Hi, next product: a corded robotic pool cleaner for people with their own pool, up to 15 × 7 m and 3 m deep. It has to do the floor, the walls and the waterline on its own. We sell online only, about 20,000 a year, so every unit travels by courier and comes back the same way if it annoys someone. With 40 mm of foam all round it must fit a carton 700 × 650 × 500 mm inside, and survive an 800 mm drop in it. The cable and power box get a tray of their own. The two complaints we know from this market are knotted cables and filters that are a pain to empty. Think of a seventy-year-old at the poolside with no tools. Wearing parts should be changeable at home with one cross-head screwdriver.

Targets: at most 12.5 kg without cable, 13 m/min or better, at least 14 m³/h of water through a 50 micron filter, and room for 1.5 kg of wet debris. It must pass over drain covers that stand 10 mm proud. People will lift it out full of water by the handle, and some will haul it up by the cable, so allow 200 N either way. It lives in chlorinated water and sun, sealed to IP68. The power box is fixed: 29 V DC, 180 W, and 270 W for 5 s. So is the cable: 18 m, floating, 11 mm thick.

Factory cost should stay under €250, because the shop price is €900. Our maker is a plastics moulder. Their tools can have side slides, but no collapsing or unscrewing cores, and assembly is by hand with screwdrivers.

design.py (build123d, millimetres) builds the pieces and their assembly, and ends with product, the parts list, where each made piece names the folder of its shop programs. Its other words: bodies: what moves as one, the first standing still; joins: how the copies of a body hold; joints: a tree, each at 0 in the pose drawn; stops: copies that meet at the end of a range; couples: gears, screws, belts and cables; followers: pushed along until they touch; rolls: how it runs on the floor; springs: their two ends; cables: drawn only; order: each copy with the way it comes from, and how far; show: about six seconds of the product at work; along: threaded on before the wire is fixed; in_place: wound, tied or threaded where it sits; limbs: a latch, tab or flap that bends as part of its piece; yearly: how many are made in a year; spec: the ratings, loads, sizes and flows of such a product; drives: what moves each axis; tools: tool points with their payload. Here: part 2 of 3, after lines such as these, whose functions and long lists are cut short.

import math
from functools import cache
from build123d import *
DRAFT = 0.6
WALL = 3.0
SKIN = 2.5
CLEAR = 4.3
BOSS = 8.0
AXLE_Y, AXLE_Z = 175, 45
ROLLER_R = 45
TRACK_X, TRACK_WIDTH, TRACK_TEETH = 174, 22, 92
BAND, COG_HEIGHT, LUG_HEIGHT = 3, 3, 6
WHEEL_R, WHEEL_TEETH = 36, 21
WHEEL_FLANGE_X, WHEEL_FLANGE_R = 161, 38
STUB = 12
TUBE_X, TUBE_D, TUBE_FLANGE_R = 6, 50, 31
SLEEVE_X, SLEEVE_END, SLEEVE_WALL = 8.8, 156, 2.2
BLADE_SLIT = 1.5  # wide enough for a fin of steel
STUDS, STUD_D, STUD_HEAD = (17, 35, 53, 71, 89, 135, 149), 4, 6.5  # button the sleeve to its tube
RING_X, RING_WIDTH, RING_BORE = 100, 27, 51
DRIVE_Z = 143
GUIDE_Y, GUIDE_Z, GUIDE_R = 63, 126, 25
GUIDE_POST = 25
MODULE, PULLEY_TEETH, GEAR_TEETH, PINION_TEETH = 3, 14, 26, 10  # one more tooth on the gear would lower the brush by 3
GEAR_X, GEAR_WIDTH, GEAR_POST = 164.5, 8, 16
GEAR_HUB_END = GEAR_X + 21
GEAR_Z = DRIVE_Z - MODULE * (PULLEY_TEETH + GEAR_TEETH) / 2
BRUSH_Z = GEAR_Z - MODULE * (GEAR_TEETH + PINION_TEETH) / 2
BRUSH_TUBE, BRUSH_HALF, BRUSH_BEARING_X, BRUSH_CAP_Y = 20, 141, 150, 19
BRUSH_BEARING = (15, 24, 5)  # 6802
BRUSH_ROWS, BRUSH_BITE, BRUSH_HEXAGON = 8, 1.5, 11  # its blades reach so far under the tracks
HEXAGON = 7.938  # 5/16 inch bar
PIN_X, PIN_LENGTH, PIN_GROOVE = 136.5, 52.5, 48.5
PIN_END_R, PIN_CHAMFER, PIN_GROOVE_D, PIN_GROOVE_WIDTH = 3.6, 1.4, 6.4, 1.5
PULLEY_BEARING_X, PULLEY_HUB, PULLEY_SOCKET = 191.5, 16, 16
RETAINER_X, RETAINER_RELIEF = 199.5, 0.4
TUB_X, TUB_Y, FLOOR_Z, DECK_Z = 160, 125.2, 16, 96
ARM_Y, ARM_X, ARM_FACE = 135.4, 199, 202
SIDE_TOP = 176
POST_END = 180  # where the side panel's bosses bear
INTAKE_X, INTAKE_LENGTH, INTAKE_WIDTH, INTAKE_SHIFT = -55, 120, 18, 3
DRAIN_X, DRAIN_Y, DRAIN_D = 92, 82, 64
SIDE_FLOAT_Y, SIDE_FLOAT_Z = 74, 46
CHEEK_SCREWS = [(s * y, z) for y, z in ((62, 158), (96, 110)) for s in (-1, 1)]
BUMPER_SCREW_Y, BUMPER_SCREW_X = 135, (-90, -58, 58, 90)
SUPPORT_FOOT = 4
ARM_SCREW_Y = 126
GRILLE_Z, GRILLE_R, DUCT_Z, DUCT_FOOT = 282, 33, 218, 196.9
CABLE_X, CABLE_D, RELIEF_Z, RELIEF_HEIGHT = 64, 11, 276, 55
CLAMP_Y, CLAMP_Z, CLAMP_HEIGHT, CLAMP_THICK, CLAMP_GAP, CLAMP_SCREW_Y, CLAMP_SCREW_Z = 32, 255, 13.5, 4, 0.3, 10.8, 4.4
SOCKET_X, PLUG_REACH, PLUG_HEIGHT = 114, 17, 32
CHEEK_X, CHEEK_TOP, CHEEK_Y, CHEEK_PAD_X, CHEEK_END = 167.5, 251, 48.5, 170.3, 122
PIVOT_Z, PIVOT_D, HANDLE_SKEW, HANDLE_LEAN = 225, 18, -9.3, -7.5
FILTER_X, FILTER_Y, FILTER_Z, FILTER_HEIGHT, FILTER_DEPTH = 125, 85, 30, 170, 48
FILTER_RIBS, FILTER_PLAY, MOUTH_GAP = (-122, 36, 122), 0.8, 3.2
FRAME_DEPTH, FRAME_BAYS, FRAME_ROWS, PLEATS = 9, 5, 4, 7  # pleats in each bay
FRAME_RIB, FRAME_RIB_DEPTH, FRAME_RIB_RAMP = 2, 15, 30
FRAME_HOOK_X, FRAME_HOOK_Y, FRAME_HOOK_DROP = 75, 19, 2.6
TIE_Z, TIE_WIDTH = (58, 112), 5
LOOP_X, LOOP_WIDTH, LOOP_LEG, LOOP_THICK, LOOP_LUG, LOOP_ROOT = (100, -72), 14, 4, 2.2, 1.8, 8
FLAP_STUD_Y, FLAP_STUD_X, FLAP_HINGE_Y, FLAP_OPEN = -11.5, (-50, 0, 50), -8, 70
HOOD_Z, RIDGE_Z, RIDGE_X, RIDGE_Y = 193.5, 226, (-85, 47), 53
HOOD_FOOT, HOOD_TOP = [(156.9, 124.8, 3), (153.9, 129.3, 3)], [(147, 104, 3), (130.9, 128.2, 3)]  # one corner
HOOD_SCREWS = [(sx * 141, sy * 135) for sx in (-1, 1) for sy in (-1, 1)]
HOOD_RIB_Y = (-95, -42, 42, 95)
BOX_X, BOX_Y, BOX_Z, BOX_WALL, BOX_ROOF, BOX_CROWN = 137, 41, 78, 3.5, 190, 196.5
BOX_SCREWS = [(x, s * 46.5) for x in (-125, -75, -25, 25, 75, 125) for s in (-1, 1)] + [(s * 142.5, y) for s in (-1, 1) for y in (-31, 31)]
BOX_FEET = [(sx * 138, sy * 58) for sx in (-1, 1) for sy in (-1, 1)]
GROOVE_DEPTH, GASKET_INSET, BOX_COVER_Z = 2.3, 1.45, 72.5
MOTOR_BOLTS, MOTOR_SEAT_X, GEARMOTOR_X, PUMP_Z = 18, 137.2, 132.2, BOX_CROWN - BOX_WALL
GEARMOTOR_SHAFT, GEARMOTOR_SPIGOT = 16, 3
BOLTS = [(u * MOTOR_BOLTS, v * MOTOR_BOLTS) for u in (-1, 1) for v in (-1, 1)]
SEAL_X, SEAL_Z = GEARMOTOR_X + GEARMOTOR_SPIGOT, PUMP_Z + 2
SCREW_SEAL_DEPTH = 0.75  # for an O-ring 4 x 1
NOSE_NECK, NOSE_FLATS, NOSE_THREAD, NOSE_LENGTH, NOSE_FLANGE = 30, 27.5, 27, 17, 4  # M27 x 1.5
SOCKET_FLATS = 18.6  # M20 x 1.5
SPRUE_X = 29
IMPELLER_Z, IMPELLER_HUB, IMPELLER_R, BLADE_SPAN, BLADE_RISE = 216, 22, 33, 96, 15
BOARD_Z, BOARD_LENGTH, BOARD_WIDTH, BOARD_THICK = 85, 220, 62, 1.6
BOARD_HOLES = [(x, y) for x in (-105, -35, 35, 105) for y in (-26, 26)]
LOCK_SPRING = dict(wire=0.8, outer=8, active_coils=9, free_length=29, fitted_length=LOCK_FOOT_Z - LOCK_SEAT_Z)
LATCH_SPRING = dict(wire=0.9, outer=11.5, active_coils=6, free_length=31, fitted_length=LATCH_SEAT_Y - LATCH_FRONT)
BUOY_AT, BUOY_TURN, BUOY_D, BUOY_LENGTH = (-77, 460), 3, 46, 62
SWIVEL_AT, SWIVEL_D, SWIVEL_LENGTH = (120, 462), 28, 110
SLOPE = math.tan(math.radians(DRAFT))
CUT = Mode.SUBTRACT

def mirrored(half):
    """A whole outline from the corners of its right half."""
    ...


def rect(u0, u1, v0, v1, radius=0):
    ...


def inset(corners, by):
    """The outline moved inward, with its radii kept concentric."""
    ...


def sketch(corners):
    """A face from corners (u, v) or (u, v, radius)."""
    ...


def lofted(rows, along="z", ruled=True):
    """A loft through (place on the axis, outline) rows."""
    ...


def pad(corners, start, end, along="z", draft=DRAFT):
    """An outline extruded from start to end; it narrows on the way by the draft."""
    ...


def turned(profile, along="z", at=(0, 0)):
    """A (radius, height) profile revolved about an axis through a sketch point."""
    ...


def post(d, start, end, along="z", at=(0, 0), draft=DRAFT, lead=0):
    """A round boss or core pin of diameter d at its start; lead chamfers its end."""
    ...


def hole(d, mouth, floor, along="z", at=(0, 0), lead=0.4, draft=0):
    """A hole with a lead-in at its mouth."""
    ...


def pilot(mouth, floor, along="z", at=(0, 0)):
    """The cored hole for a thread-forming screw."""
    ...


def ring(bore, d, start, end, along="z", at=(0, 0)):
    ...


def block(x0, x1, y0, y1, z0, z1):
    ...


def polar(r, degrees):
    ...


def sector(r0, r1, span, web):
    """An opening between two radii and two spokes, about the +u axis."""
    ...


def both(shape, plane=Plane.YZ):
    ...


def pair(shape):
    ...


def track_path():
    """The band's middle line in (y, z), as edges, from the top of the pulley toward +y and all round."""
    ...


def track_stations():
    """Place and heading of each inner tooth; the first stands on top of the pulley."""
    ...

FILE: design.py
def wheel_phase(y):
    """The angle at which an end wheel has a groove under one of the track's teeth."""
    p = max((p for p, _ in track_stations()), key=lambda p: p.X * y)
    return math.degrees(math.atan2(p.Y - AXLE_Z, p.X - y))


def make_track():
    def side(by):
        at = lambda e, t: e @ t + (e % t).rotate(Axis.Z, 90) * by
        return Face(Wire([Edge.make_line(at(e, 0), at(e, 1)) if e.geom_type == GeomType.LINE else Edge.make_three_point_arc(at(e, 0), at(e, 0.5), at(e, 1)) for e in track_path()]))

    places = [Location((p.X, p.Y, 0), (0, 0, math.degrees(math.atan2(t.Y, t.X)))) for p, t in track_stations()]
    tip = BAND / 2 + LUG_HEIGHT
    cog = pad(mirrored([(1.4, -BAND / 2 - COG_HEIGHT), (3.1, 0)]), 0, TRACK_WIDTH, draft=0)
    lug = pad(mirrored([(5.4, 0), (3.2, tip, 2.6)]), 0, TRACK_WIDTH, draft=0)
    with BuildPart() as track:
        add(pad(side(BAND / 2) - side(-BAND / 2), 0, TRACK_WIDTH, draft=0))
        with Locations(*places):
            add(cog)
        with Locations(*places[::2]):
            add(lug)
    return track.part


def tube_radius(x):
    return TUBE_D / 2 - (WHEEL_FLANGE_X - x) * SLOPE


def make_end_wheel():
    """Its z is the robot's x."""
    start, outer, plug = TRACK_X - 0.5, TRACK_X + TRACK_WIDTH + 0.5, TUBE_D / 2 - SKIN
    end, web, tip = ARM_FACE + 1.5, TRACK_X + TRACK_WIDTH - SKIN, WHEEL_FLANGE_X - 18
    grip = lambda x: tube_radius(x) - SKIN + 0.03
    groove = [(WHEEL_R - COG_HEIGHT - 0.2, -1.9), (WHEEL_R + 1, -3.9), (WHEEL_R + 1, 3.9), (WHEEL_R - COG_HEIGHT - 0.2, 1.9)]
    with BuildPart() as wheel:
        add(turned([(0, end), (STUB / 2 - 0.7, end), (STUB / 2 - 0.1, end - 0.6), (STUB / 2, outer), (WHEEL_R - 0.2, outer), (WHEEL_R + 0.05, start), (WHEEL_FLANGE_R - 0.15, start, 1.5),
                    (WHEEL_FLANGE_R, WHEEL_FLANGE_X), (WHEEL_FLANGE_R - SKIN, WHEEL_FLANGE_X), (WHEEL_FLANGE_R - 2.7, start - SKIN), (WHEEL_R - 5.2, start - SKIN), (WHEEL_R - 5.5, web),
                    (grip(web), web), (grip(tip + 1), tip + 1), (plug - 0.9, tip), (plug - 2, tip), (plug - 2.55, web), (3.4, web), (3.3, end - SKIN), (0, end - SKIN)]))
        gap = pad(groove, start, outer, draft=-DRAFT)
        with PolarLocations(0, WHEEL_TEETH):
            add(gap, mode=CUT)
        rib = pad(rect(plug - 1, WHEEL_R - 4.5, -1.1, 1.1), web + 0.5, WHEEL_FLANGE_X)
        key = pad(rect(plug - 1, TUBE_D / 2 - 0.3, -2, 2), WHEEL_FLANGE_X + 1, WHEEL_FLANGE_X - 8)
        root = pad(rect(plug - 1, TUBE_D / 2 + 0.1, -2.35, 2.35), web + 0.5, WHEEL_FLANGE_X)
        window = pad(sector(13, plug - 2.7, 60, 7), web, outer, draft=0)  # floods the roller
        with PolarLocations(0, 6):
            add(rib)
        with PolarLocations(0, 6, start_angle=30):
            add(window, mode=CUT)
        with PolarLocations(0, 3):  # keys for the tube
            add([key, root])
    return wheel.part


def tube_notches():
    notch = pad(rect(TUBE_D / 2 - 5, TUBE_D / 2 + 2, -2.1, 2.1), WHEEL_FLANGE_X, WHEEL_FLANGE_X - 8.5)
    return [notch.rotate(Axis.Z, angle) for angle in (0, 120, 240)]


def make_roller_tube():
    """Floods and drains through the windows at both ends of the roller."""
    top, foot, wall = tube_radius(WHEEL_FLANGE_X), tube_radius(TUBE_X + SKIN), TUBE_X + SKIN
    stud = lambda r: [(0, r - 1), (STUD_D / 2, r - 1), (STUD_D / 2, r + 1.8), (STUD_HEAD / 2, r + 1.8), (STUD_HEAD / 2, r + 2.3), (1.2, r + 3.6), (0, r + 3.6)]
    with BuildPart() as tube:
        add(turned([(STUB / 2 + 0.8, TUBE_X), (TUBE_FLANGE_R, TUBE_X), (TUBE_FLANGE_R, wall - 0.5), (foot, wall), (top, WHEEL_FLANGE_X), (top - SKIN + 0.5, WHEEL_FLANGE_X),
                    (tube_radius(WHEEL_FLANGE_X - 0.5) - SKIN, WHEEL_FLANGE_X - 0.5), (foot - SKIN, wall),
                    (STUB / 2 + 2.5, wall), (STUB / 2 + 2.3, TUBE_X + 16), (STUB / 2 + 0.1, TUBE_X + 16), (STUB / 2 + 0.28, TUBE_X + 0.5)]))
        add([turned(stud(tube_radius(x)), "x", (0, x)).mirror(Plane.YZ) for x in STUDS])
        add(tube_notches(), mode=CUT)
        window = pad(sector(12, foot - SKIN - 0.3, 60, 5), TUBE_X, wall, draft=0)
        with PolarLocations(0, 6):
            add(window, mode=CUT)
    return tube.part


def finned_sleeve(bore, tip, rows, spans, fin, pitch, first, seam=None):
    """A soft sleeve with rows of blades, and small cross fins between them. bore gives its inner radius along z; the row at the seam has no cross fins."""
    start, end = spans[0][0], spans[-1][1]
    with BuildPart() as blades:
        add([pad([(bore(high) + 0.6, -1), (tip, -0.5), (tip, 0.5), (bore(high) + 0.6, 1)], low, high, draft=0) for low, high in spans])
    with BuildPart() as row:
        add(blades.solids())
        for low, high in spans:
            count = round((high - low) / pitch)
            for k in range(count):
                z = low + (k + 0.5) * (high - low) / count
                add(pad([(bore(z) + 0.6, 0), (fin, 0), polar(fin - 3, 170 / rows), polar(bore(z) + 0.9, 270 / rows)], z - 0.7, z + 0.7, draft=0))
    with BuildPart() as sleeve:
        add(turned([(bore(start), start), (bore(start) + SLEEVE_WALL, start), (bore(end) + SLEEVE_WALL, end), (bore(end), end)]))
        add([s.rotate(Axis.Z, first + k * 360 / rows) for k in range(rows) for s in (blades if k == seam else row).solids()])
    return sleeve.part


def make_roller_sleeve():  # the mat is moulded as it lies on the tube, not flat
    """A mat that wraps round the tube. Tabs on its two edges take turns to button onto the studs."""
    blade = (RING_X - 0.3 - SLEEVE_X + BLADE_SLIT) / 3
    spans = [(SLEEVE_X + k * blade, SLEEVE_X + (k + 1) * blade - BLADE_SLIT) for k in range(3)] + [(RING_X + RING_WIDTH + 0.3, SLEEVE_END)]
    turns = [SLEEVE_X - 1, *((a + b) / 2 for a, b in zip(STUDS, STUDS[1:])), SLEEVE_END + 1]
    edge = lambda by: [((-1) ** k * 4.3 + by, x - (-1) ** (k + end) * by) for k in range(len(STUDS)) for end, x in enumerate(turns[k:k + 2])]
    with BuildPart() as sleeve:
        add(finned_sleeve(lambda x: tube_radius(x) - 0.5, ROLLER_R, 12, spans, 41, 15, 15, seam=5))
        add(pad(edge(0.4) + edge(-0.4)[::-1], -TUBE_D / 2 - 4, -TUBE_D / 2 + 4, "x", 0), mode=CUT)
        add([post(STUD_D, -TUBE_D / 2 - 4, -TUBE_D / 2 + 4, "x", (0, x), 0) for x in STUDS], mode=CUT)
    return sleeve.part


def make_climbing_ring():
    """Open-cell PVA sponge: it soaks full, gives no lift, and grips wet tiles."""
    with BuildPart() as foam:
        with BuildSketch():
            Circle(ROLLER_R)
            Circle(RING_BORE / 2, mode=CUT)
        extrude(amount=RING_WIDTH)
    return foam.part


def make_centre_support():
    """Drawn at the rear roller. The two halves turn on its stubs."""
    axle, foot, rim = (AXLE_Y, AXLE_Z), DECK_Z - WALL - SUPPORT_FOOT, TUBE_X - 1.6
    with BuildPart() as half:
        add(turned([(3.6, 1), (0, 1), (0, 0), (33, 0), (32.9, rim, 1.5), (30, rim), (29.9, 1.5), (7.7, 1.5), (7.6, TUBE_X - 0.3), (STUB / 2, TUBE_X - 0.3),
                    (STUB / 2 - 0.17, TUBE_X + 14), (STUB / 2 - 0.8, TUBE_X + 14.6), (3.85, TUBE_X + 14.6)], "x", axle))
        add(pad([(146, 58), (BUMPER_SCREW_Y + 4.3, foot + 1), (159, foot + 1), (184, 75)], 0, 1.5, "x", 0))
        add(pad(rect(TUB_Y + 1.1, 160, foot, foot + SUPPORT_FOOT), 0, 10, "x"))
    with BuildPart() as support:
        add(both(half.part.solid()))
        add(post(CLEAR, foot - 1, foot + SUPPORT_FOOT, at=(0, BUMPER_SCREW_Y), draft=0), mode=CUT)
    return support.part


def make_axle_bush():
    """Closes the keyhole in the chassis arm. Its z is the robot's x."""
    seat, start = 9.03, TRACK_X + TRACK_WIDTH + 0.9
    with BuildPart() as bush:
        add(turned([(STUB / 2 + 0.7, start), (seat - 0.5, start), (seat - (ARM_FACE - start - 0.5) * SLOPE, start + 0.5), (seat, ARM_FACE), (12, ARM_FACE), (12, ARM_FACE + 2),
                    (STUB / 2 + 0.12, ARM_FACE + 2), (STUB / 2 + 0.2, start + 0.5)]))
    return bush.part


# ---------------------------------------------------------------- side drive, with each piece's z along the robot's x
def gear_sketch(teeth, grow=0.0):
    """Stub involute teeth at 20 degrees, with 0.4 of backlash in the pair; a tooth lies on +u."""
    pitch = MODULE * teeth / 2
    base, root, tip = pitch * math.cos(math.radians(20)), pitch - 1.05 * MODULE + grow, pitch + 0.8 * MODULE + grow
    involute = lambda r: math.tan(math.acos(base / r)) - math.acos(base / r)
    half = lambda r: math.degrees((math.pi * MODULE / 4 - 0.1) / pitch + involute(pitch) - involute(max(r - grow, base)) + grow / r)
    foot, step, edges = max(base + grow, root + 0.3), 360 / teeth, []
    for a in (k * step for k in range(teeth)):
        flank = lambda s: [polar(r, a + s * half(r)) for r in (foot, (foot + tip) / 2, tip)][::-s]
        low = half(foot) + 1
        edges += [Edge.make_line(polar(root, a - low), flank(-1)[0]), Edge.make_three_point_arc(*flank(-1)), Edge.make_line(flank(-1)[2], flank(1)[0]),
                  Edge.make_three_point_arc(*flank(1)), Edge.make_line(flank(1)[2], polar(root, a + low)), Edge.make_line(polar(root, a + low), polar(root, a + step - low))]
    return Face(Wire(edges))


def hexagon(across_flats):
    return [polar(across_flats / math.sqrt(3), a) for a in range(0, 360, 60)]


def hub_radius(x):
    return PULLEY_HUB / 2 - (PIN_X + PIN_GROOVE - SKIN - x) * SLOPE


def make_drive_pulley():
    """Its teeth take the track and, further in, the brush gear. The pin floats between its socket and the motor's, and passes torque only."""
    flange, web, hub_end = TRACK_X + TRACK_WIDTH + 0.4, PIN_X + PIN_GROOVE - 0.2, TUB_X - 5
    with BuildPart() as pulley:
        add(lofted([(GEAR_X, gear_sketch(PULLEY_TEETH, -0.05)), (flange, gear_sketch(PULLEY_TEETH, 0.28))]))
        add(turned([(0, flange), (28, flange), (28, flange + 2.3, 1), (0, flange + 2.3)]))
        add(post(30.6, GEAR_X, web - SKIN), mode=CUT)
        add(post(2 * hub_radius(web - SKIN), web - SKIN, hub_end, lead=0.5))
        add(turned([(0, flange + 2.3), (14.5, flange + 2.3), (14.02, flange + 1.8), (13.955, PULLEY_BEARING_X), (13.85, web), (0, web)]), mode=CUT)  # seat of a 6902
        shoulder = pad(rect(12.4, 15, -1, 1), web - 1, PULLEY_BEARING_X)
        with PolarLocations(0, 7):
            add(shoulder)
        core = post(2.8, flange + 2.3, web, at=(17.6, 0))  # behind each tooth
        with PolarLocations(0, PULLEY_TEETH):
            add(core, mode=CUT)
        add([pad(hexagon(HEXAGON + 0.08), web - PULLEY_SOCKET / 2, end, draft=-0.55) for end in (web, web - PULLEY_SOCKET)], mode=CUT)
        add(hole(10.4, hub_end, web - PULLEY_SOCKET, draft=DRAFT), mode=CUT)
    return pulley.part


def make_pulley_bushing():
    """Pressed into the chassis. Its bore follows the hub's taper, with 0.24 of play."""
    start, end, bore = TUB_X - 4.5, GEAR_X - 0.3, lambda x: hub_radius(x) + 0.12
    with BuildPart() as bushing:
        add(turned([(bore(start), start), (9.5, start), (10, start + 1), (10.05, TUB_X + 2), (17, TUB_X + 2), (17, end), (bore(end) + 0.5, end), (bore(end - 0.5), end - 0.5)]))
    return bushing.part


def make_drive_pin():
    rim = PIN_END_R + PIN_CHAMFER
    with BuildPart() as pin:
        with BuildSketch():
            RegularPolygon(HEXAGON / 2, 6, major_radius=False)
        extrude(amount=PIN_LENGTH)
        add(turned([(0, 0), (PIN_END_R, 0), (rim, PIN_CHAMFER), (rim, PIN_LENGTH - PIN_CHAMFER), (PIN_END_R, PIN_LENGTH), (0, PIN_LENGTH)]), mode=Mode.INTERSECT)
        add(ring(PIN_GROOVE_D, 2 * rim, PIN_GROOVE, PIN_GROOVE + PIN_GROOVE_WIDTH), mode=CUT)
    return pin.part


def make_lock_ring():
    with BuildPart() as lock:
        with BuildSketch():
            Circle(6.5)
            Circle(3.25, mode=CUT)
            Polygon((0, -2.7), (3.6, -2.7), (7, -3.8), (7, 3.8), (3.6, 2.7), (0, 2.7), align=None, mode=CUT)
        extrude(amount=1.4)
    return lock.part


def make_guide_wheel():
    end, web, bore = RETAINER_X - 0.5, TRACK_X + SKIN, GUIDE_POST / 2 + 0.22
    with BuildPart() as wheel:
        add(turned([(bore + 0.5, TRACK_X), (GUIDE_R + 0.05, TRACK_X), (GUIDE_R - 0.22, end), (GUIDE_R - 2.3, end), (GUIDE_R - 2.55, web), (19.9, web), (19.65, end - 1), (18.3, end - 1), (18.05, web),
                    (bore + 2.5, web), (bore + 2.25, end), (bore - 0.26, end), (bore, TRACK_X + 0.5)]))
    return wheel.part


def make_wheel_retainer():
    """Sits in the two guide posts and carries the pulley's 6902 bearing. One spigot locates it; the other is relieved along the line between them. Drawn in place."""
    face, stub = RETAINER_X + SKIN, PULLEY_BEARING_X + 7
    guides = [(s * GUIDE_Y, GUIDE_Z) for s in (-1, 1)]
    spigot = lambda y: post(GUIDE_POST - 5.3, RETAINER_X, RETAINER_X - 6, "x", (y, GUIDE_Z), lead=0.5)
    with BuildPart() as retainer:
        add(pad(mirrored([(GUIDE_Y + 21, GUIDE_Z - 21, 16), (GUIDE_Y + 21, GUIDE_Z + 21, 20), (30, GUIDE_Z + 23, 10), (20, DRIVE_Z + 27, 18)]), RETAINER_X, face, "x", 0))
        add(pad(rect(-GUIDE_Y + 10, GUIDE_Y - 10, GUIDE_Z - 18, GUIDE_Z - 16), face, face + SKIN, "x"))
        add(turned([(0, RETAINER_X), (9.3, RETAINER_X), (9.3, stub), (7.49, stub), (7.42, PULLEY_BEARING_X), (6.8, PIN_X + PIN_LENGTH + 0.5), (0, PIN_X + PIN_LENGTH + 0.5)], "x", (0, DRIVE_Z)))
        add(post(10.2, face, PULLEY_BEARING_X + 0.3, "x", (0, DRIVE_Z)), mode=CUT)
        add([spigot(-GUIDE_Y), spigot(GUIDE_Y - RETAINER_RELIEF) & spigot(GUIDE_Y + RETAINER_RELIEF)])
        add([post(14.6, face, RETAINER_X - 6, "x", at) for at in guides], mode=CUT)
    return retainer.part


def gear_post_radius(x):
    return GEAR_POST / 2 - (x - GEAR_X) * SLOPE


def make_brush_gear():
    rim, web, hub = MODULE * GEAR_TEETH / 2 - 5.1, GEAR_X + SKIN, GEAR_POST / 2 + 2.8
    with BuildPart() as gear:
        add(pad(gear_sketch(GEAR_TEETH), GEAR_X, GEAR_X + GEAR_WIDTH, draft=0))
        add(post(2 * rim, GEAR_X + GEAR_WIDTH, web), mode=CUT)
        add(post(2 * hub, web, GEAR_HUB_END))
        rib = lofted([(web, rect(hub - 1, rim + 0.5, -1, 1)), (GEAR_X + GEAR_WIDTH, rect(hub - 1, rim + 0.5, -0.92, 0.92)), (GEAR_HUB_END - 2, rect(hub - 1, hub + 3, -0.78, 0.78))])
        with PolarLocations(0, 9):
            add(rib)
        add(hole(GEAR_POST + 0.4, GEAR_X, GEAR_HUB_END, draft=DRAFT), mode=CUT)
    return gear.part


def make_gear_ring():
    start = GEAR_HUB_END + 0.3
    with BuildPart() as collar:
        add(turned([(gear_post_radius(start) + 0.4, start), (15, start), (15, start + 2), (10.2, start + 2), (10.1, start + 7), (gear_post_radius(start + 7) - 0.04, start + 7),
                    (gear_post_radius(start + 0.5) - 0.04, start + 0.5)]))
    return collar.part


def journal_end(play):
    """The hexagon on the end of the brush journal."""
    return pad(hexagon(BRUSH_HEXAGON + 2 * play), GEAR_X, GEAR_X + GEAR_WIDTH - 0.2 + 2 * play)


def make_brush_pinion():
    with BuildPart() as pinion:
        add(pad(gear_sketch(PINION_TEETH), GEAR_X, GEAR_X + GEAR_WIDTH, draft=0))
        add(turned([(8.3, GEAR_X + GEAR_WIDTH), (8.4, GEAR_X + 4), (9.9, GEAR_X + 4), (10, GEAR_X + GEAR_WIDTH)]), mode=CUT)
        add(journal_end(0.1), mode=CUT)
    return pinion.part


def make_brush_journal():
    """Seals the brush tube and carries a 6802 bearing."""
    bore, _, width = BRUSH_BEARING
    plug, seat, r, floor = BRUSH_TUBE / 2 - 2.05, BRUSH_BEARING_X - width / 2, bore / 2, GEAR_X - 5.5
    with BuildPart() as journal:
        add(turned([(5.6, BRUSH_HALF - 12), (plug - 0.7, BRUSH_HALF - 12), (plug - 0.12, BRUSH_HALF - 11.4), (plug, BRUSH_HALF), (BRUSH_TUBE / 2, BRUSH_HALF), (BRUSH_TUBE / 2, BRUSH_HALF + SKIN),
                    (r + 1, BRUSH_HALF + SKIN), (r + 0.9, seat), (r + 0.04, seat), (r - 0.01, seat + width), (r - 0.2, seat + width + 0.5), (6.7, GEAR_X), (0, GEAR_X),
                    (0, floor - 2), (3.6, floor - 2), (4.6, seat + width), (5.45, BRUSH_HALF)]))
        add(journal_end(0))
        add(pilot(GEAR_X + GEAR_WIDTH - 0.2, floor), mode=CUT)
    return journal.part


def make_brush_tube():
    with BuildPart() as tube:
        with BuildSketch():
            Circle(BRUSH_TUBE / 2)
            Circle(BRUSH_TUBE / 2 - 2, mode=CUT)
        extrude(amount=BRUSH_HALF, both=True)
    return tube.part


def make_brush_sleeve():
    """The floor bends its blades."""
    return finned_sleeve(lambda x: BRUSH_TUBE / 2 - 0.4 + 0.2 * x / BRUSH_HALF, BRUSH_Z + BRUSH_BITE, BRUSH_ROWS, [(1, BRUSH_HALF - 3)], 21, 17, 0)


def make_brush_cap():
    """Holds a 6802 bearing up in the chassis. Drawn about the bearing's middle."""
    _, d, width = BRUSH_BEARING
    with BuildPart() as cap:
        add(post(d + 2 * SKIN, -5, 5, "x", draft=0))
        add(block(-5, 5, -BRUSH_CAP_Y - 5, BRUSH_CAP_Y + 5, -WALL, 0))
        add(pad(rect(-4.8, 4.8, -BRUSH_CAP_Y - 4.8, BRUSH_CAP_Y + 4.8, 4), 0, -15), mode=Mode.INTERSECT)
        add([post(d, -width / 2 - 0.05, width / 2 + 0.05, "x", draft=0), post(d - SKIN, -6, 6, "x", draft=0)], mode=CUT)
        add([hole(CLEAR, -WALL, 0, at=(0, s * BRUSH_CAP_Y), lead=0.2) for s in (-1, 1)], mode=CUT)
    return cap.part


SIDE_PEG = rect(-1.5, 1.5, -13, 13)


def make_side_float():
    """Trims the flooded robot, so that it sinks with about 6 N; with 4 N while air still lies under the top strip and the outlet cover."""
    with BuildPart() as foam:
        add(pad(rect(-19, 19, -19, 19, 4), TUB_X, ARM_X, draft=1.5))
        add(pad(inset(SIDE_PEG, 0.2), TUB_X, TUB_X + 26), mode=CUT)
        add(post(24, ARM_X, ARM_X - 2, draft=10), mode=CUT)
    return foam.part


# ---------------------------------------------------------------- chassis
FILTER_PLAN = rect(-FILTER_X, FILTER_X, -FILTER_DEPTH / 2 - 2, FILTER_DEPTH / 2 + 2, 1)
TUNNEL = mirrored([(37, FLOOR_Z - 5), (35.6, BRUSH_Z + 35.5, 34.5)])  # over the centre brush


def wheel_bay(top):
    return pad(rect(-ARM_X, ARM_X, ARM_Y, 300), FLOOR_Z - 6, top)


def tub_room():
    return pad(rect(-TUB_X + 3.8, TUB_X - 3.8, -TUB_Y + WALL, TUB_Y - WALL, 3), FLOOR_Z + WALL, 200, draft=-0.55)


def intake(grow, start):
    y = FILTER_Y + INTAKE_SHIFT
    return pad(inset(rect(INTAKE_X - INTAKE_LENGTH / 2, INTAKE_X + INTAKE_LENGTH / 2, y - INTAKE_WIDTH / 2, y + INTAKE_WIDTH / 2, 2), -grow), start, FILTER_Z)


def chassis_holes():
    """What the side slides pierce in the +x wall."""
    return [hole(20, TUB_X + 2, TUB_X - 5, "x", (0, DRIVE_Z))] + [pilot(CHEEK_X, TUB_X - 5, "x", at) for at in CHEEK_SCREWS]


def make_chassis():
    floor, seat_x, (_, seat_d, seat_width) = FLOOR_Z + WALL, BRUSH_BEARING_X, BRUSH_BEARING
    caps = [(sx * seat_x, sy * BRUSH_CAP_Y) for sx in (-1, 1) for sy in (-1, 1)]
    cradle = FILTER_DEPTH / 2 + 2 + FILTER_PLAY

    def horn(section, near, foot):
        """Its ramp leads a filter onto its seat."""
        return lofted([(z, inset(section(near + ramp, near + 3.8), (z - FILTER_Z) * SLOPE)) for z, ramp in ((foot, 0), (FILTER_Z + 8, 0), (FILTER_Z + 14, 2.5))])

    with BuildPart() as brush_room:
        add(pad(inset(TUNNEL, WALL), -TUB_X, TUB_X, "x", 0))
        add(pad(rect(-TUB_X + 2.7, TUB_X - 2.7, -50, 50), FLOOR_Z - 2, 70), mode=Mode.INTERSECT)
        add(both(pad(rect(seat_x - 1.7, seat_x + 1.7, -40, 40), 65, BRUSH_Z)) + [post(BOSS + 0.6, 65, BRUSH_Z, at=at) for at in caps], mode=CUT)
        add(both(post(seat_d, seat_x - seat_width / 2, seat_x + seat_width / 2, "x", (0, BRUSH_Z), 0)))
        add([pilot(BRUSH_Z, BRUSH_Z + 22, at=at) for at in caps])
        add(both(pad(mirrored([(8.6, FLOOR_Z - 1), (8.2, BRUSH_Z + 8.2, 8)]), TUB_X - 5, TUB_X, "x", 0)))
        add(both(post(3, BRUSH_Z + 31, BRUSH_Z + 37, at=(100, 0), draft=0)))  # let the air out of the tunnel
    with BuildPart() as corner:  # what stands out of the side wall at one end
        add(pad([(104, 27, 3), (183, 27, 6), (191, 38, 6), (191, 52, 8), (178, 64, 20), (136, 72, 10), (104, 72, 3)], TUB_X, ARM_FACE, "x"))
        add(pad(rect(26, 140, FLOOR_Z, floor + 0.2), TUB_X, TRACK_X + TRACK_WIDTH, "x"))
        add(wheel_bay(DECK_Z), mode=CUT)
        add(pad(rect(106.8, 133, 29.8, 69.2, 1), ARM_FACE, TUB_X, "x"), mode=CUT)
        add([post(18, ARM_FACE, ARM_X - 2, "x", (AXLE_Y, AXLE_Z)), pad(rect(AXLE_Y - 6.4, AXLE_Y + 6.4, 20, AXLE_Z), ARM_FACE, ARM_X - 2, "x")], mode=CUT)
        tip = GUIDE_POST / 2 - (RETAINER_X - TRACK_X) * SLOPE
        add(turned([(9.4, TUB_X), (13.7, TUB_X), (13.55, TRACK_X - 0.4), (GUIDE_POST / 2, TRACK_X - 0.4), (tip, RETAINER_X - 0.5), (tip - 0.5, RETAINER_X), (9.95, RETAINER_X)], "x", (GUIDE_Y, GUIDE_Z)))
        for at in ((GUIDE_Y, GUIDE_Z), (ARM_SCREW_Y, AXLE_Z)):
            add(post(BOSS + 0.6, TUB_X, POST_END, "x", at))
            add(pilot(POST_END, TUB_X + 1, "x", at), mode=CUT)
        add(pad([(SIDE_FLOAT_Y + u, SIDE_FLOAT_Z + v) for u, v, _ in SIDE_PEG], TUB_X, TUB_X + 25, "x"))
    with BuildPart() as end:  # what stands on the floor under one filter
        add(intake(SKIN, floor))
        add([pad(rect(x - 1, x + 1, FILTER_Y - cradle - 4, TUB_Y - 2), floor - 0.5, FILTER_Z) for x in FILTER_RIBS])
        add([horn(lambda a, b: rect(x - 0.85, x + 0.85, *sorted((FILTER_Y + s * a, FILTER_Y + s * b))), cradle, FILTER_Z) for x in FILTER_RIBS[::2] for s in (-1, 1)])
        add(both(horn(lambda a, b: rect(a, b, FILTER_Y + 10, FILTER_Y + 13), FILTER_X + FILTER_PLAY, floor - 0.5)))
    with BuildPart() as hood_seat:  # ribs and upstands keep the suction hood's walls from being drawn in
        for y in HOOD_RIB_Y:
            add(both(pad(rect(149.5, TUB_X - 1.5, y - 1.7, y + 1.7), floor - 0.5, DECK_Z)))
            add(both(pad(rect(150.35, 153.8, y - 0.85, y + 0.85), DECK_Z, DECK_Z + 5)))
        add(pair(pad(rect(-148, 148, TUB_Y - 1.9, HOOD_FOOT[1][1] - SKIN - 0.3), DECK_Z, DECK_Z + 4, draft=3)))
        add([post(BOSS + 0.4, DECK_Z - WALL, DECK_Z - 13.5, at=at) for at in HOOD_SCREWS])
    with BuildPart() as drain:
        gap = pad(sector(9, DRAIN_D / 2 - 5, 60, 4), FLOOR_Z, floor, draft=0)
        with PolarLocations(0, 6):
            add(gap)
        add(hole(5, FLOOR_Z, floor, lead=0.3))
    with BuildPart() as chassis:
        add(pad(mirrored([(148, FLOOR_Z), (148, DECK_Z), (TUB_Y - 7, DECK_Z), (112, 120), (76, 168), (45, SIDE_TOP)]), -TUB_X, TUB_X, "x", 0))
        add(pair(pad(rect(-TUB_X + 2.3, TUB_X - 2.3, TUB_Y, 300), FLOOR_Z - 6, DECK_Z - WALL)) + pair(wheel_bay(DECK_Z - WALL)), mode=CUT)
        add(tub_room(), mode=CUT)
        add(pad(TUNNEL, -TUB_X + 2, TUB_X - 2, "x", 0) & block(-TUB_X, TUB_X, -50, 50, FLOOR_Z + 1, 70))
        add([s for part in pair(end.part) for s in part.solids()] + [post(12.5, floor, BOX_Z, at=at) for at in BOX_FEET] + hood_seat.solids())
        add(brush_room.part, mode=CUT)
        add([s for part in both(corner.part, Plane.XZ) for side in both(part) for s in side.solids()])
        add(both(post(26, TUB_X, TUB_X + 2, "x", (0, DRIVE_Z))) + [s for at in CHEEK_SCREWS for s in both(post(BOSS + 0.6, TUB_X, CHEEK_X, "x", at))])
        post_end = GEAR_HUB_END + 8
        add(turned([(5.1, TUB_X), (9.2, TUB_X), (9.1, GEAR_X - 0.3), (gear_post_radius(GEAR_X - 0.3), GEAR_X - 0.3), (gear_post_radius(post_end - 0.6), post_end - 0.6), (7.1, post_end), (5.5, post_end)],
                   "x", (0, GEAR_Z)).mirror(Plane.YZ))
        add([s for h in chassis_holes() for s in both(h)] + pair(intake(0, FLOOR_Z)) + [s for part in pair(Pos(DRAIN_X, DRAIN_Y) * drain.part) for s in part.solids()], mode=CUT)
        add([post(7.4, FLOOR_Z, BOX_Z - 19, at=at) for at in BOX_FEET] + [pilot(BOX_Z, BOX_Z - 16.5, at=at) for at in BOX_FEET], mode=CUT)
        add([post(CLEAR, DECK_Z - WALL, DECK_Z, at=(x, s * BUMPER_SCREW_Y), draft=0) for x in (0, *BUMPER_SCREW_X) for s in (-1, 1)], mode=CUT)
        add([pilot(DECK_Z, DECK_Z - 11.5, at=at) for at in HOOD_SCREWS], mode=CUT)
    return chassis.part


def hood_body(depth):
    """The suction hood as a solid, so far under its surface."""
    plan = lambda corner: inset(mirrored([(x, -y, r) for x, y, r in corner[::-1]] + corner), depth)
    tub = lofted([(DECK_Z, plan(HOOD_FOOT)), (HOOD_Z, plan(HOOD_TOP))]) & block(-200, 200, -200, 200, DECK_Z, HOOD_Z - depth)
    return tub.fuse(pad(inset(rect(*RIDGE_X, -RIDGE_Y, RIDGE_Y, 6), depth), HOOD_Z - depth, RIDGE_Z - depth, draft=1))


def hood_pin_hole():
    return post(HEXAGON + 2.3, TUB_X, HOOD_TOP[0][0], "x", (0, DRIVE_Z), 0)


def make_suction_hood():
    """Closes the tub round the filters and the duct, so that the pump draws through the intakes in the floor."""
    with BuildPart() as hood:
        add(hood_body(0))
        add([pad(rect(x - 5.5, x + 5.5, y - 7.5, y + 7.5, 2), DECK_Z, DECK_Z + WALL, draft=0) & block(-200, 200, -140.3, 140.3, 0, 200) for x, y in HOOD_SCREWS])
        add(hood_body(SKIN), mode=CUT)
        add(post(36, HOOD_Z - 1, BOX_ROOF + 0.15, at=(SOCKET_X, 0)))  # closes onto the motor box round the socket
        add(pair(Pos(0, FILTER_Y) * pad(inset(FILTER_PLAN, -MOUTH_GAP), HOOD_Z - SKIN, HOOD_Z, draft=0)) + both(hood_pin_hole()), mode=CUT)
        add([hole(2 * GRILLE_R + 7, RIDGE_Z, RIDGE_Z - SKIN, lead=0.8), hole(31.5, BOX_ROOF + 0.15, HOOD_Z, at=(SOCKET_X, 0), draft=DRAFT)], mode=CUT)
        add([post(CLEAR, DECK_Z, DECK_Z + WALL, at=at, draft=0) for at in HOOD_SCREWS], mode=CUT)
    return hood.part


def make_filter_seal():
    """Buttoned into a mouth of the hood. Its funnel leads the filter in, and its lip closes round it. Drawn about the mouth's middle."""
    section = [(MOUTH_GAP, -SKIN), (MOUTH_GAP + 0.7, -SKIN), (MOUTH_GAP - 0.4, -5), (1.9, -5), (1.8, 0.5), (0.4, -0.8), (-0.5, 0), (2.8, 3.4), (MOUTH_GAP + 1.8, 3.4), (MOUTH_GAP + 2, 0), (MOUTH_GAP, 0)]
    with BuildPart() as seal:
        sweep(Plane.YZ * Pos(FILTER_PLAN[2][1], 0) * sketch(section), sketch(inset(FILTER_PLAN, -1)).outer_wire())
    return seal.part


def make_drain_flap():
    """Suction holds it shut; drawn on the underside of the floor."""
    with BuildPart() as flap:
        add(turned([(0, -1.5), (DRAIN_D / 2, -1.2), (DRAIN_D / 2, 0), (2.45, 0), (2.45, WALL), (3.2, WALL), (1.6, WALL + 4), (0, WALL + 4)]))
    return flap.part


# ---------------------------------------------------------------- filters, drawn about the middle of the carrier's underside
CARRIER = rect(-FILTER_X, FILTER_X, 0, FILTER_HEIGHT, 6)


def carrier_catches():
    """Windows in the floor for the panels' hooks."""
    return [block(x - 7, x + 7, *sorted((s * (FRAME_HOOK_Y + 0.1), s * (FRAME_HOOK_Y - 3.6))), -1, WALL + 0.5) for s in (-1, 1) for x in (-FRAME_HOOK_X, FRAME_HOOK_X)]


def carrier_vents():
    return both(post(3, FILTER_HEIGHT + 5, FILTER_HEIGHT - WALL - 0.5, at=(30, 9), draft=0))


def carrier_inlet():
    slot = rect(INTAKE_X - INTAKE_LENGTH / 2, INTAKE_X + INTAKE_LENGTH / 2, INTAKE_SHIFT - INTAKE_WIDTH / 2, INTAKE_SHIFT + INTAKE_WIDTH / 2, 2)
    return [pad(slot, -1, WALL + 0.5)] + [post(3.4, -1, WALL + 0.5, at=(INTAKE_X + x, FLAP_STUD_Y), draft=0) for x in FLAP_STUD_X]


def make_filter_carrier():
    half, top, tie = FILTER_DEPTH / 2, FILTER_HEIGHT, FILTER_X - WALL / 2
    lug = lambda x: lofted([(y, rect(x - LOOP_WIDTH / 2 + by, x + LOOP_WIDTH / 2 - by, top - 1, top + z)) for y, by, z in ((0, 0.6, LOOP_LUG), (1.5, 0.7, LOOP_LUG - 0.05), (7, 0.9, -0.2))], "y")
    with BuildPart() as carrier:
        add([pad(CARRIER, 0, s * half, "y") for s in (-1, 1)])
        add([pad(inset(CARRIER, WALL), 0, s * half, "y", -DRAFT) for s in (-1, 1)], mode=CUT)
        add([pad(rect(-tie, tie, z - TIE_WIDTH / 2, z + TIE_WIDTH / 2), 0, s * WALL / 2, "y") for z in TIE_Z for s in (-1, 1)])  # ties hold the end walls against the suction
        add(pad(mirrored([(56, top - 1), (48, top + 34, 10)]), -1.8, 1.8, "y", 0))
        add(pad(mirrored([(44, top + 2, 3), (39, top + 23, 6)]), -1.8, 1.8, "y", 0), mode=CUT)
        add([s for x in LOOP_X for s in pair(lug(x))])
        add(pad([(111, 1), (112, -9), (118, -9), (119, 1)], -1.2, 1.2, "y", 0))  # peg: stands on the intake's rim if the filter is put in the wrong way round
        add(carrier_inlet() + carrier_catches() + carrier_vents(), mode=CUT)
    return carrier.part


FRAME_ROOM = [c[:2] for c in inset(CARRIER, 5.2)]

BAY_PITCH = (2 * FRAME_ROOM[2][0] + FRAME_RIB) / FRAME_BAYS
BAY_HALF = (BAY_PITCH - FRAME_RIB) / 2
BAY_X = [(k - (FRAME_BAYS - 1) / 2) * BAY_PITCH for k in range(FRAME_BAYS)]
ROW_PITCH = (FRAME_ROOM[2][1] - 3 - FRAME_ROOM[0][1]) / FRAME_ROWS
ROW_Z = [FRAME_ROOM[0][1] + k * ROW_PITCH for k in range(FRAME_ROWS)]


def loop_tab(x, low, high):
    """The finger tab of a spring loop; low and high are heights over its underside."""
    rows = ((-4, 0, 0.1), (-13, 5.5, 0.3))
    return lofted([(y, rect(x - LOOP_WIDTH / 2 + by, x + LOOP_WIDTH / 2 - by, FILTER_HEIGHT + 0.5 + z + low, FILTER_HEIGHT + 0.5 + z + high)) for y, z, by in rows], "y")


def loop_eye(x):
    return pad(rect(x - LOOP_WIDTH / 2, x + LOOP_WIDTH / 2, FILTER_HEIGHT - 0.4, FILTER_HEIGHT + 12), -0.1, FILTER_DEPTH / 2 + 2, "y", -DRAFT)


def make_filter_frame():
    """Hooks into the carrier's floor. Two spring loops hold its top: lifted by their tabs, they let the panel swing out.
    Upright ribs between its bays carry the suction on a dirty medium; their ends slope away to clear the intake flap."""
    face, back, rim, top = FILTER_DEPTH / 2, FILTER_DEPTH / 2 - FRAME_DEPTH, 3.1, FILTER_HEIGHT
    (x0, z0), _, (x1, z1), _ = FRAME_ROOM
    rib = lambda depth, *sides: (face - depth, inset(rect(*sides), depth * SLOPE))
    uprights = [(x + BAY_HALF, x + BAY_HALF + FRAME_RIB) for x in BAY_X[:-1]]
    with BuildPart() as frame:
        add(pad(inset(CARRIER, 0.25), face, face + 2, "y", 0))
        add(pad(inset(CARRIER, rim), face, back, "y"))
        add([pad(rect(x - BAY_HALF, x + BAY_HALF, z0, z1), face, back, "y", -DRAFT) for x in BAY_X], mode=CUT)
        add([lofted([rib(FRAME_DEPTH, *xs, z0, z1), rib(FRAME_RIB_DEPTH, *xs, z0 + FRAME_RIB_RAMP, z1 - FRAME_RIB_RAMP)], "y") for xs in uprights])
        add(lofted([rib(FRAME_DEPTH, x0, x1, z1, top - rim), rib(FRAME_RIB_DEPTH, x0 + FRAME_RIB_RAMP, x1 - FRAME_RIB_RAMP, z1, top - rim - 0.35)], "y"))  # spans the loops; it leans in, so that the panel swings
        add([pad(rect(x - BAY_HALF + 2, x + BAY_HALF - 2, z + 2, z + ROW_PITCH - 2, 2), face, face + 2, "y", 0) for x in BAY_X for z in ROW_Z], mode=CUT)
        hook = [(FRAME_HOOK_Y, rim + 1), (FRAME_HOOK_Y, rim - FRAME_HOOK_DROP), (FRAME_HOOK_Y - 0.6, rim - FRAME_HOOK_DROP), (FRAME_HOOK_Y - 3.5, rim + 0.2), (FRAME_HOOK_Y - 3.5, rim + 1)]
        add(both(pad(hook, FRAME_HOOK_X - 6, FRAME_HOOK_X + 6, "x", 0)))
        add(both(block(FRAME_HOOK_X - 6.5, FRAME_HOOK_X + 6.5, face, face + 2, 0, rim)), mode=CUT)
        for x in LOOP_X:
            half = LOOP_WIDTH / 2 + LOOP_LEG
            add(pad([(x + u, z) for u, z in mirrored([(half + LOOP_ROOT, top - 1), (half, top + LOOP_THICK + 0.4)])], face, face + 2, "y", 0))
            add([pad(rect(x - half, x + half, top + 0.05, top + LOOP_THICK + 0.4), face, -4, "y"), loop_tab(x, -0.1, LOOP_THICK - 0.45)])
            add(loop_eye(x), mode=CUT)
    return frame.part


def make_filter_medium():
    """The pleated strip for one bay of a frame."""
    (_, z0), _, (_, z1), _ = FRAME_ROOM
    face, depth, thick = FILTER_DEPTH / 2, FRAME_DEPTH - 2, 1.2
    folds = [(BAY_HALF * (k / PLEATS - 1), face - depth * (k % 2)) for k in range(2 * PLEATS + 1)]
    with BuildPart() as medium:
        add(pad(folds + [(x, y - thick) for x, y in folds[::-1]], z0, z1, draft=0))
        add(both(block(BAY_HALF - 0.6, BAY_HALF, face - depth, face, z0, z1)))
    return medium.part


def make_intake_flap():
    """The inflow lifts it; it falls shut on the dirt when the pump stops."""
    with BuildPart() as flap:
        add(pad(rect(-INTAKE_LENGTH / 2 - 4, INTAKE_LENGTH / 2 + 4, FLAP_STUD_Y - 3, INTAKE_SHIFT + INTAKE_WIDTH / 2 + 2.5, 3), WALL, WALL + 1.5, draft=0))
        add([turned([(0, WALL), (1.65, WALL), (1.65, 0.1), (2.3, 0.1), (1.1, -3), (0, -3)], at=(x, FLAP_STUD_Y)) for x in FLAP_STUD_X])
    return flap.part


# ---------------------------------------------------------------- motor unit
BOX_PLAN = rect(-BOX_X, BOX_X, -BOX_Y, BOX_Y, 8)
FLANGE = rect(-BOX_X - 11, BOX_X + 11, -BOX_Y - 11, BOX_Y + 11, 10)


def flatted(d, flats, start, end, at=(0, 0)):
    """Round, with two flats."""
    return post(d, start, end, at=at, draft=0) & block(at[0] - d, at[0] + d, at[1] - flats / 2, at[1] + flats / 2, start, end)


def box_room():
    """Each gearmotor's flange bears on narrow, upright lands at both sides of its screws."""
    roof, crown = BOX_ROOF - BOX_WALL, BOX_CROWN - BOX_WALL
    land = lambda y: lofted([(z, rect(GEARMOTOR_X, BOX_X, y - half, y + half)) for z, half in ((roof, 1.4), (DRIVE_Z - 24, 0.7))])
    with BuildPart() as room:
        add([pad(inset(BOX_PLAN, BOX_WALL), BOX_Z, roof), pad(rect(-40, 40, -35.5, 35.5, 4), roof, crown)])
        add([s for y in (-MOTOR_BOLTS, MOTOR_BOLTS) for by in (-3.7, 3.7) for s in both(land(y + by))], mode=CUT)
    return room.part.solid()


def box_end_holes():
    """The 22 H8 seat of two shaft seals 12 x 22 x 5, and four holes for M4 with a seat for an O-ring under each head."""
    floor = MOTOR_SEAT_X - SCREW_SEAL_DEPTH
    bolt = [(0, GEARMOTOR_X), (2.1, GEARMOTOR_X), (2.1, floor), (3.3, floor), (3.3, MOTOR_SEAT_X), (0, MOTOR_SEAT_X)]
    return [hole(22, SEAL_X + 11, GEARMOTOR_X, "x", (0, DRIVE_Z), 0.7)] + [turned(bolt, "x", (u, DRIVE_Z + v)) for u, v in BOLTS]


def make_motor_box():
    with BuildPart() as box:
        add(pad(BOX_PLAN, BOX_Z, BOX_ROOF))
        add(pad(rect(-43.5, 43.5, -39, 39, 7), BOX_ROOF, BOX_CROWN))
        add(lofted([(BOX_Z, FLANGE), (BOX_Z + WALL, FLANGE), (BOX_Z + BOX_WALL, inset(BOX_PLAN, 0.5))]))
        add([pad(rect(x - 7, x + 7, *sorted((math.copysign(BOX_Y + 8, y), math.copysign(abs(y) + 7, y))), 5), BOX_Z, BOX_Z + BOX_WALL) for x, y in BOX_FEET])
        add([post(BOSS, BOX_Z + 1, BOX_Z + 15.5, at=at) for at in BOX_SCREWS])
        add([s for x in range(-100, 101, 50) for s in both(lofted([(BOX_Z + 1, rect(x - 1.8, x + 1.8, BOX_Y - 2, BOX_Y + 10.5)), (BOX_ROOF - 3, rect(x - 0.8, x + 0.8, BOX_Y - 3, BOX_Y + 7))]), Plane.XZ)])  # for 1 bar outside
        add(both(post(28.5, BOX_X - 2, SEAL_X + 11, "x", (0, DRIVE_Z))) + [s for u, v in BOLTS for s in both(post(10, BOX_X - 2, MOTOR_SEAT_X, "x", (u, DRIVE_Z + v)))])
        duct = GRILLE_R + 3.15
        add(turned([(duct, BOX_CROWN), (duct + 2.1, BOX_CROWN), (duct + 2, BOX_CROWN + 3.5), (duct + 0.9, BOX_CROWN + 3.5), (duct + 0.05, BOX_CROWN + 2.2)]))  # centres the duct
        add(both(post(4.6, BOX_CROWN, BOX_CROWN + 3.5, at=(SPRUE_X, 0), draft=3)))  # pads for the sprues
        add(box_room(), mode=CUT)
        add([s for h in box_end_holes() for s in both(h)], mode=CUT)
        add([flatted(NOSE_NECK + 0.3, NOSE_FLATS + 0.2, PUMP_Z, BOX_CROWN), flatted(20.2, SOCKET_FLATS + 0.2, BOX_ROOF - BOX_WALL, BOX_ROOF, (SOCKET_X, 0))], mode=CUT)
        add([pilot(BOX_Z, BOX_Z + 13, at=at) for at in BOX_SCREWS] + [post(CLEAR, BOX_Z, BOX_Z + BOX_WALL, at=at, draft=0) for at in BOX_FEET], mode=CUT)
    return box.part


def gasket_band(half, start, end):
    """A band under the box's wall."""
    return pad(inset(BOX_PLAN, GASKET_INSET - half), start, end, draft=0) - pad(inset(BOX_PLAN, GASKET_INSET + half), start, end, draft=0)


def make_box_cover():
    """Its lip enters the box: it locates the cover, and keeps the leads off the gasket."""
    top, lip = BOX_Z - GROOVE_DEPTH, BOX_WALL + 0.25
    with BuildPart() as cover:
        add(pad(FLANGE, top, BOX_COVER_Z))
        add([gasket_band(4, top, BOX_Z)] + [post(BOSS, top, BOX_Z, at=at) for at in BOX_SCREWS])
        add(lofted([(z, inset(BOX_PLAN, lip + by)) for z, by in ((top, 0), (BOX_Z + 2, 0.05), (BOX_Z + 5, 1))]) - pad(inset(BOX_PLAN, lip + 2.2), top, BOX_Z + 5, draft=-DRAFT))
        add(gasket_band(2.3, top, BOX_Z), mode=CUT)
        add([pad(rect(-BOX_X + 4, BOX_X - 4, y - 1.1, y + 1.1), BOX_COVER_Z, BOX_COVER_Z - 7) for y in (-40, 0, 40)]
            + [pad(rect(x - 1.1, x + 1.1, -36.5, 36.5), BOX_COVER_Z, BOX_COVER_Z - 7) for x in range(-125, 126, 50)])  # air escapes past their ends; the brush tunnel lies 1 below
        add([post(6.4, top, BOARD_Z, at=at) for at in BOARD_HOLES])
        add([hole(2.3, BOARD_Z, top, at=at, lead=0.3) for at in BOARD_HOLES] + [post(CLEAR, BOX_COVER_Z, BOX_Z, at=at, draft=0) for at in BOX_SCREWS], mode=CUT)
    return cover.part


def make_box_gasket():
    """3 x 3 cord, squeezed by 23% in the cover's groove."""
    with BuildPart() as gasket:
        add(lofted([(z, inset(BOX_PLAN, GASKET_INSET - half)) for z, half in ((0, 0.8), (0.7, 1.5), (2.3, 1.5), (3, 0.8))]))
        add(lofted([(z, inset(BOX_PLAN, GASKET_INSET + half)) for z, half in ((0, 0.8), (0.7, 1.5), (2.3, 1.5), (3, 0.8))]), mode=CUT)
    return gasket.part


def blade(inner, outer, low, high):
    """A helical band between two radii; low and high are heights over the blade's middle, and low = None reaches down past the hub."""
    sections = []
    for k in range(7):
        angle, z = BLADE_SPAN * (k / 6 + 0.12), IMPELLER_HUB / 2 - BLADE_RISE * (k / 6 - 0.5)
        sections.append((Plane.XZ * sketch(rect(inner, outer, -5 if low is None else z + low, z + high))).rotate(Axis.Z, angle))
    return loft(sections, mode=Mode.PRIVATE).solid()


def make_impeller():
    with BuildPart() as impeller:
        add(turned([(0, 0), (6.9, 0), (6.6, IMPELLER_HUB + SKIN, 1), (0, IMPELLER_HUB + SKIN)]))
        vane = blade(5, IMPELLER_R, -1.2, 1.2)
        root = blade(5.5, 9, None, 0) & post(14.2, 0, IMPELLER_HUB, draft=-DRAFT)  # under a blade the hub tapers the other way
        with PolarLocations(0, 3):
            add([root, vane])
        add(hole(8.48, 0, IMPELLER_HUB, draft=0.55) & pad(rect(-6, 3.56, -6, 6), 0, IMPELLER_HUB, draft=0.55), mode=CUT)
        add(post(CLEAR, IMPELLER_HUB, IMPELLER_HUB + SKIN, draft=0), mode=CUT)
    return impeller.part


def make_control_board():
    with BuildPart() as board:
        with BuildSketch():
            Rectangle(BOARD_LENGTH, BOARD_WIDTH)
            with Locations(*BOARD_HOLES):
                Circle(1.6, mode=CUT)
        extrude(amount=BOARD_THICK)
    return board.part


# ---------------------------------------------------------------- springs and bought parts
def make_tube(bore, d, length):
    """Springs, washers and the rings of bearings."""
    with BuildPart() as tube:
        with BuildSketch():
            Circle(d / 2)
            Circle(bore / 2, mode=CUT)
        extrude(amount=length)
    return tube.part


def make_lock_spring():
    return make_tube(LOCK_SPRING["outer"] - 2 * LOCK_SPRING["wire"], LOCK_SPRING["outer"], LOCK_SPRING["fitted_length"])


def make_latch_spring():
    return make_tube(LATCH_SPRING["outer"] - 2 * LATCH_SPRING["wire"], LATCH_SPRING["outer"], LATCH_SPRING["fitted_length"])


def make_screw(d, length, head, height, pointed=True):
    """Pan head with a cross recess."""
    tip = [(0.1 * d, -length), (d / 2, 0.8 * d - length)] if pointed else [(d / 2 - 0.45, -length), (d / 2, 0.48 - length)]
    with BuildPart() as screw:
        add(turned([(0, -length), *tip, (d / 2, 0), (head / 2, 0), (head / 2, 0.55 * height), (0.33 * head, height), (0, height)]))
        add([block(-0.5 * d, 0.5 * d, -0.4, 0.4, 0.4 * height, height), block(-0.4, 0.4, -0.5 * d, 0.5 * d, 0.4 * height, height)], mode=CUT)
    return screw.part


def make_shaft_seal(bore, d, width):
    with BuildPart() as seal:
        add(turned([(bore / 2, 0), (d / 2, 0), (d / 2, width), (d / 2 - 1.5, width), (d / 2 - 1.5, 1.5), (bore / 2 + 1.5, 1.5), (bore / 2 + 1.5, width - 0.7), (bore / 2, width - 0.7)]))
    return seal.part


def make_gearmotor():
    """Flange at z = 0: gearbox, motor and sensor cap lie behind it."""
    with BuildPart() as motor:
        add(pad(rect(-30, 30, -30, 30, 6), -7, 0, draft=0))
        add(turned([(6.05, GEARMOTOR_SPIGOT), (10.4, GEARMOTOR_SPIGOT), (10.9, GEARMOTOR_SPIGOT - 0.5), (10.9, 0), (28, 0), (28, -32), (26, -32), (26, -78), (25, -78), (25, -94, 3), (0, -94), (0, -24.1), (6.05, -24.1)]))
        add([post(12.1, 0, -7, draft=0)] + [post(4, 0, -12, at=at, draft=0) for at in BOLTS], mode=CUT)
    return motor.part


def make_gearmotor_shaft():
    with BuildPart() as shaft:
        add(post(12, -24, GEARMOTOR_SHAFT, draft=0, lead=0.8))
        add(pad(hexagon(HEXAGON + 0.1), PIN_X - GEARMOTOR_X - 0.5, GEARMOTOR_SHAFT, draft=0), mode=CUT)
    return shaft.part


def make_pump_motor():
    with BuildPart() as motor:
        add(turned([(4.05, -NOSE_FLANGE), (31.5, -NOSE_FLANGE), (31.5, -10), (31, -10), (31, -68), (31.5, -68), (31.5, -78, 2), (0, -78), (0, -70.1), (22.1, -70.1), (22.1, -13.9), (4.05, -13.9)]))
    return motor.part


def make_pump_nose():
    """The motor's brass end shield. It stands out of the box into the stream, which cools the motor, and has the 19 H8 seat of two shaft seals 8 x 19 x 7."""
    r, neck, floor = NOSE_THREAD / 2, BOX_WALL - 0.3, SEAL_Z - PUMP_Z
    with BuildPart() as nose:
        add(turned([(4.05, -NOSE_FLANGE), (24, -NOSE_FLANGE), (24, 0), (20.3, 0), (20.3, -1.9), (16.9, -1.9), (16.9, 0), (r, 0), (r, NOSE_LENGTH - 1), (r - 1, NOSE_LENGTH), (10.2, NOSE_LENGTH),
                    (9.5, NOSE_LENGTH - 0.8), (9.5, floor), (4.05, floor)]))
        add(flatted(NOSE_NECK, NOSE_FLATS, 0, neck) - post(NOSE_THREAD - 1, 0, neck, draft=0))
    return nose.part


def make_pump_rotor():
    end = IMPELLER_Z + IMPELLER_HUB - PUMP_Z
    with BuildPart() as rotor:
        add([post(8, -14, end, draft=0, lead=0.5), post(44, -70, -14, draft=0)])
        add([block(3.3, 5, -5, 5, end - IMPELLER_HUB - 1, end), post(4, end, end - 12, draft=0)], mode=CUT)
    return rotor.part


def make_cable_socket():
    """Drawn on the roof of the motor box, whose hole holds it by two flats."""
    with BuildPart() as socket:
        add(turned([(0, 0), (10.9, 0), (10.9, 1.55), (13.6, 1.55), (13.6, 0), (15, 0), (15, 3), (11, 3), (11, 18), (8, 18), (8, 5), (0, 5)]))
        add(flatted(20, SOCKET_FLATS, -11, 0))
    return socket.part


def make_o_ring(bore, cord):
    with BuildPart() as seal:
        Torus((bore + cord) / 2, cord / 2)
    return seal.part


def make_lock_nut(thread, flats, height):
    with BuildPart() as nut:
        with BuildSketch():
            RegularPolygon(flats / 2, 6, major_radius=False)
            Circle(thread / 2, mode=CUT)
        extrude(amount=height)
    return nut.part


def make_cable_plug():
    with BuildPart() as plug:
        add(turned([(0, 5), (7.4, 5), (7.95, 5.6), (7.95, 18), (9.5, 18), (9.5, 21), (7.5, 21), (7.5, PLUG_HEIGHT + 7.5, 4), (0, PLUG_HEIGHT + 7.5)]))
        add(post(14, 0, -PLUG_REACH, "x", (0, PLUG_HEIGHT), 0, 1))
    return plug.part


def make_plug_nut():
    with BuildPart() as nut:
        add(turned([(11, 7), (15, 7), (15, 24, 1.5), (7.7, 24), (7.7, 21), (11, 21)]))
        flute = post(4, 7, 24, at=(15.8, 0), draft=0)
        with PolarLocations(0, 10):
            add(flute, mode=CUT)
    return nut.part


def make_desiccant():
    with BuildPart() as sachet:
        add(lofted([(z, inset(rect(-25, 25, -17, 17, 4), by)) for z, by in ((0, 3), (2.5, 0), (5, 3))]))
    return sachet.part


def make_swivel_housing():
    with BuildPart() as housing:
        add(turned([(8.05, 22), (SWIVEL_D / 2, 22, 2), (SWIVEL_D / 2, SWIVEL_LENGTH - 22), (11, SWIVEL_LENGTH - 18), (11, SWIVEL_LENGTH, 2), (0, SWIVEL_LENGTH), (0, 60.1), (10.05, 60.1), (10.05, 39.9), (8.05, 39.9)]))
        flute = post(3, SWIVEL_LENGTH - 16, SWIVEL_LENGTH, at=(11.6, 0), draft=0)  # on its gland nut
        with PolarLocations(0, 10):
            add(flute, mode=CUT)
    return housing.part


def make_swivel_rotor():
    with BuildPart() as rotor:
        add(turned([(0, 0), (11, 0, 2), (11, 21.8), (8, 21.8), (8, 40), (10, 40), (10, 60), (0, 60)]))
    return rotor.part


# ---------------------------------------------------------------- places
SIDES = [Location(), Rot(0, 0, 180)]  # right or rear first, then left or front
HANDLE = Pos(0, 0, PIVOT_Z) * Rot(0, 0, HANDLE_SKEW) * Rot(HANDLE_LEAN, 0, 0)
LEGS = [HANDLE * s for s in SIDES]


def axle(y, z, turn=0.0, x=0.0):
    """Lays a piece's z along +x, through (y, z)."""
    return Pos(x, y, z) * Plane.YZ.location * Rot(0, 0, turn)


def facing(point, way):
    """Lays a screw's head on a point, looking that way."""
    return Plane(point, z_dir=way).location


def each(places, *local):
    return [p * q for p in places for q in local]


def copies(piece, places):
    return [place * piece for place in places]


ROLLERS = each(SIDES, *(axle(y, AXLE_Z, wheel_phase(y)) for y in (AXLE_Y, -AXLE_Y)))
GUIDES = each(SIDES, *(axle(y, GUIDE_Z) for y in (GUIDE_Y, -GUIDE_Y)))
DRIVES = each(SIDES, axle(0, DRIVE_Z))  # a gap between two teeth stands on top
BRUSH = each(SIDES, axle(0, BRUSH_Z))  # a gap between two pinion teeth stands on top
MOTOR_FACES = each(DRIVES, Pos(0, 0, GEARMOTOR_X)) + [Pos(0, 0, PUMP_Z)]
FILTERS = each(SIDES, Pos(0, FILTER_Y, FILTER_Z))
FRAMES = each(FILTERS, *SIDES)
SOCKET = Pos(SOCKET_X, 0, BOX_ROOF)
CLAMPS = each([Pos(CABLE_X, 0, CLAMP_Z)], *SIDES)
BUOY = Pos(*BUOY_AT, BUOY_D / 2) * Rot(0, 0, BUOY_TURN)
SWIVEL = axle(SWIVEL_AT[1], SWIVEL_D / 2, x=SWIVEL_AT[0] - SWIVEL_LENGTH / 2)
X, Y, Z = Vector(1, 0, 0), Vector(0, 1, 0), Vector(0, 0, 1)
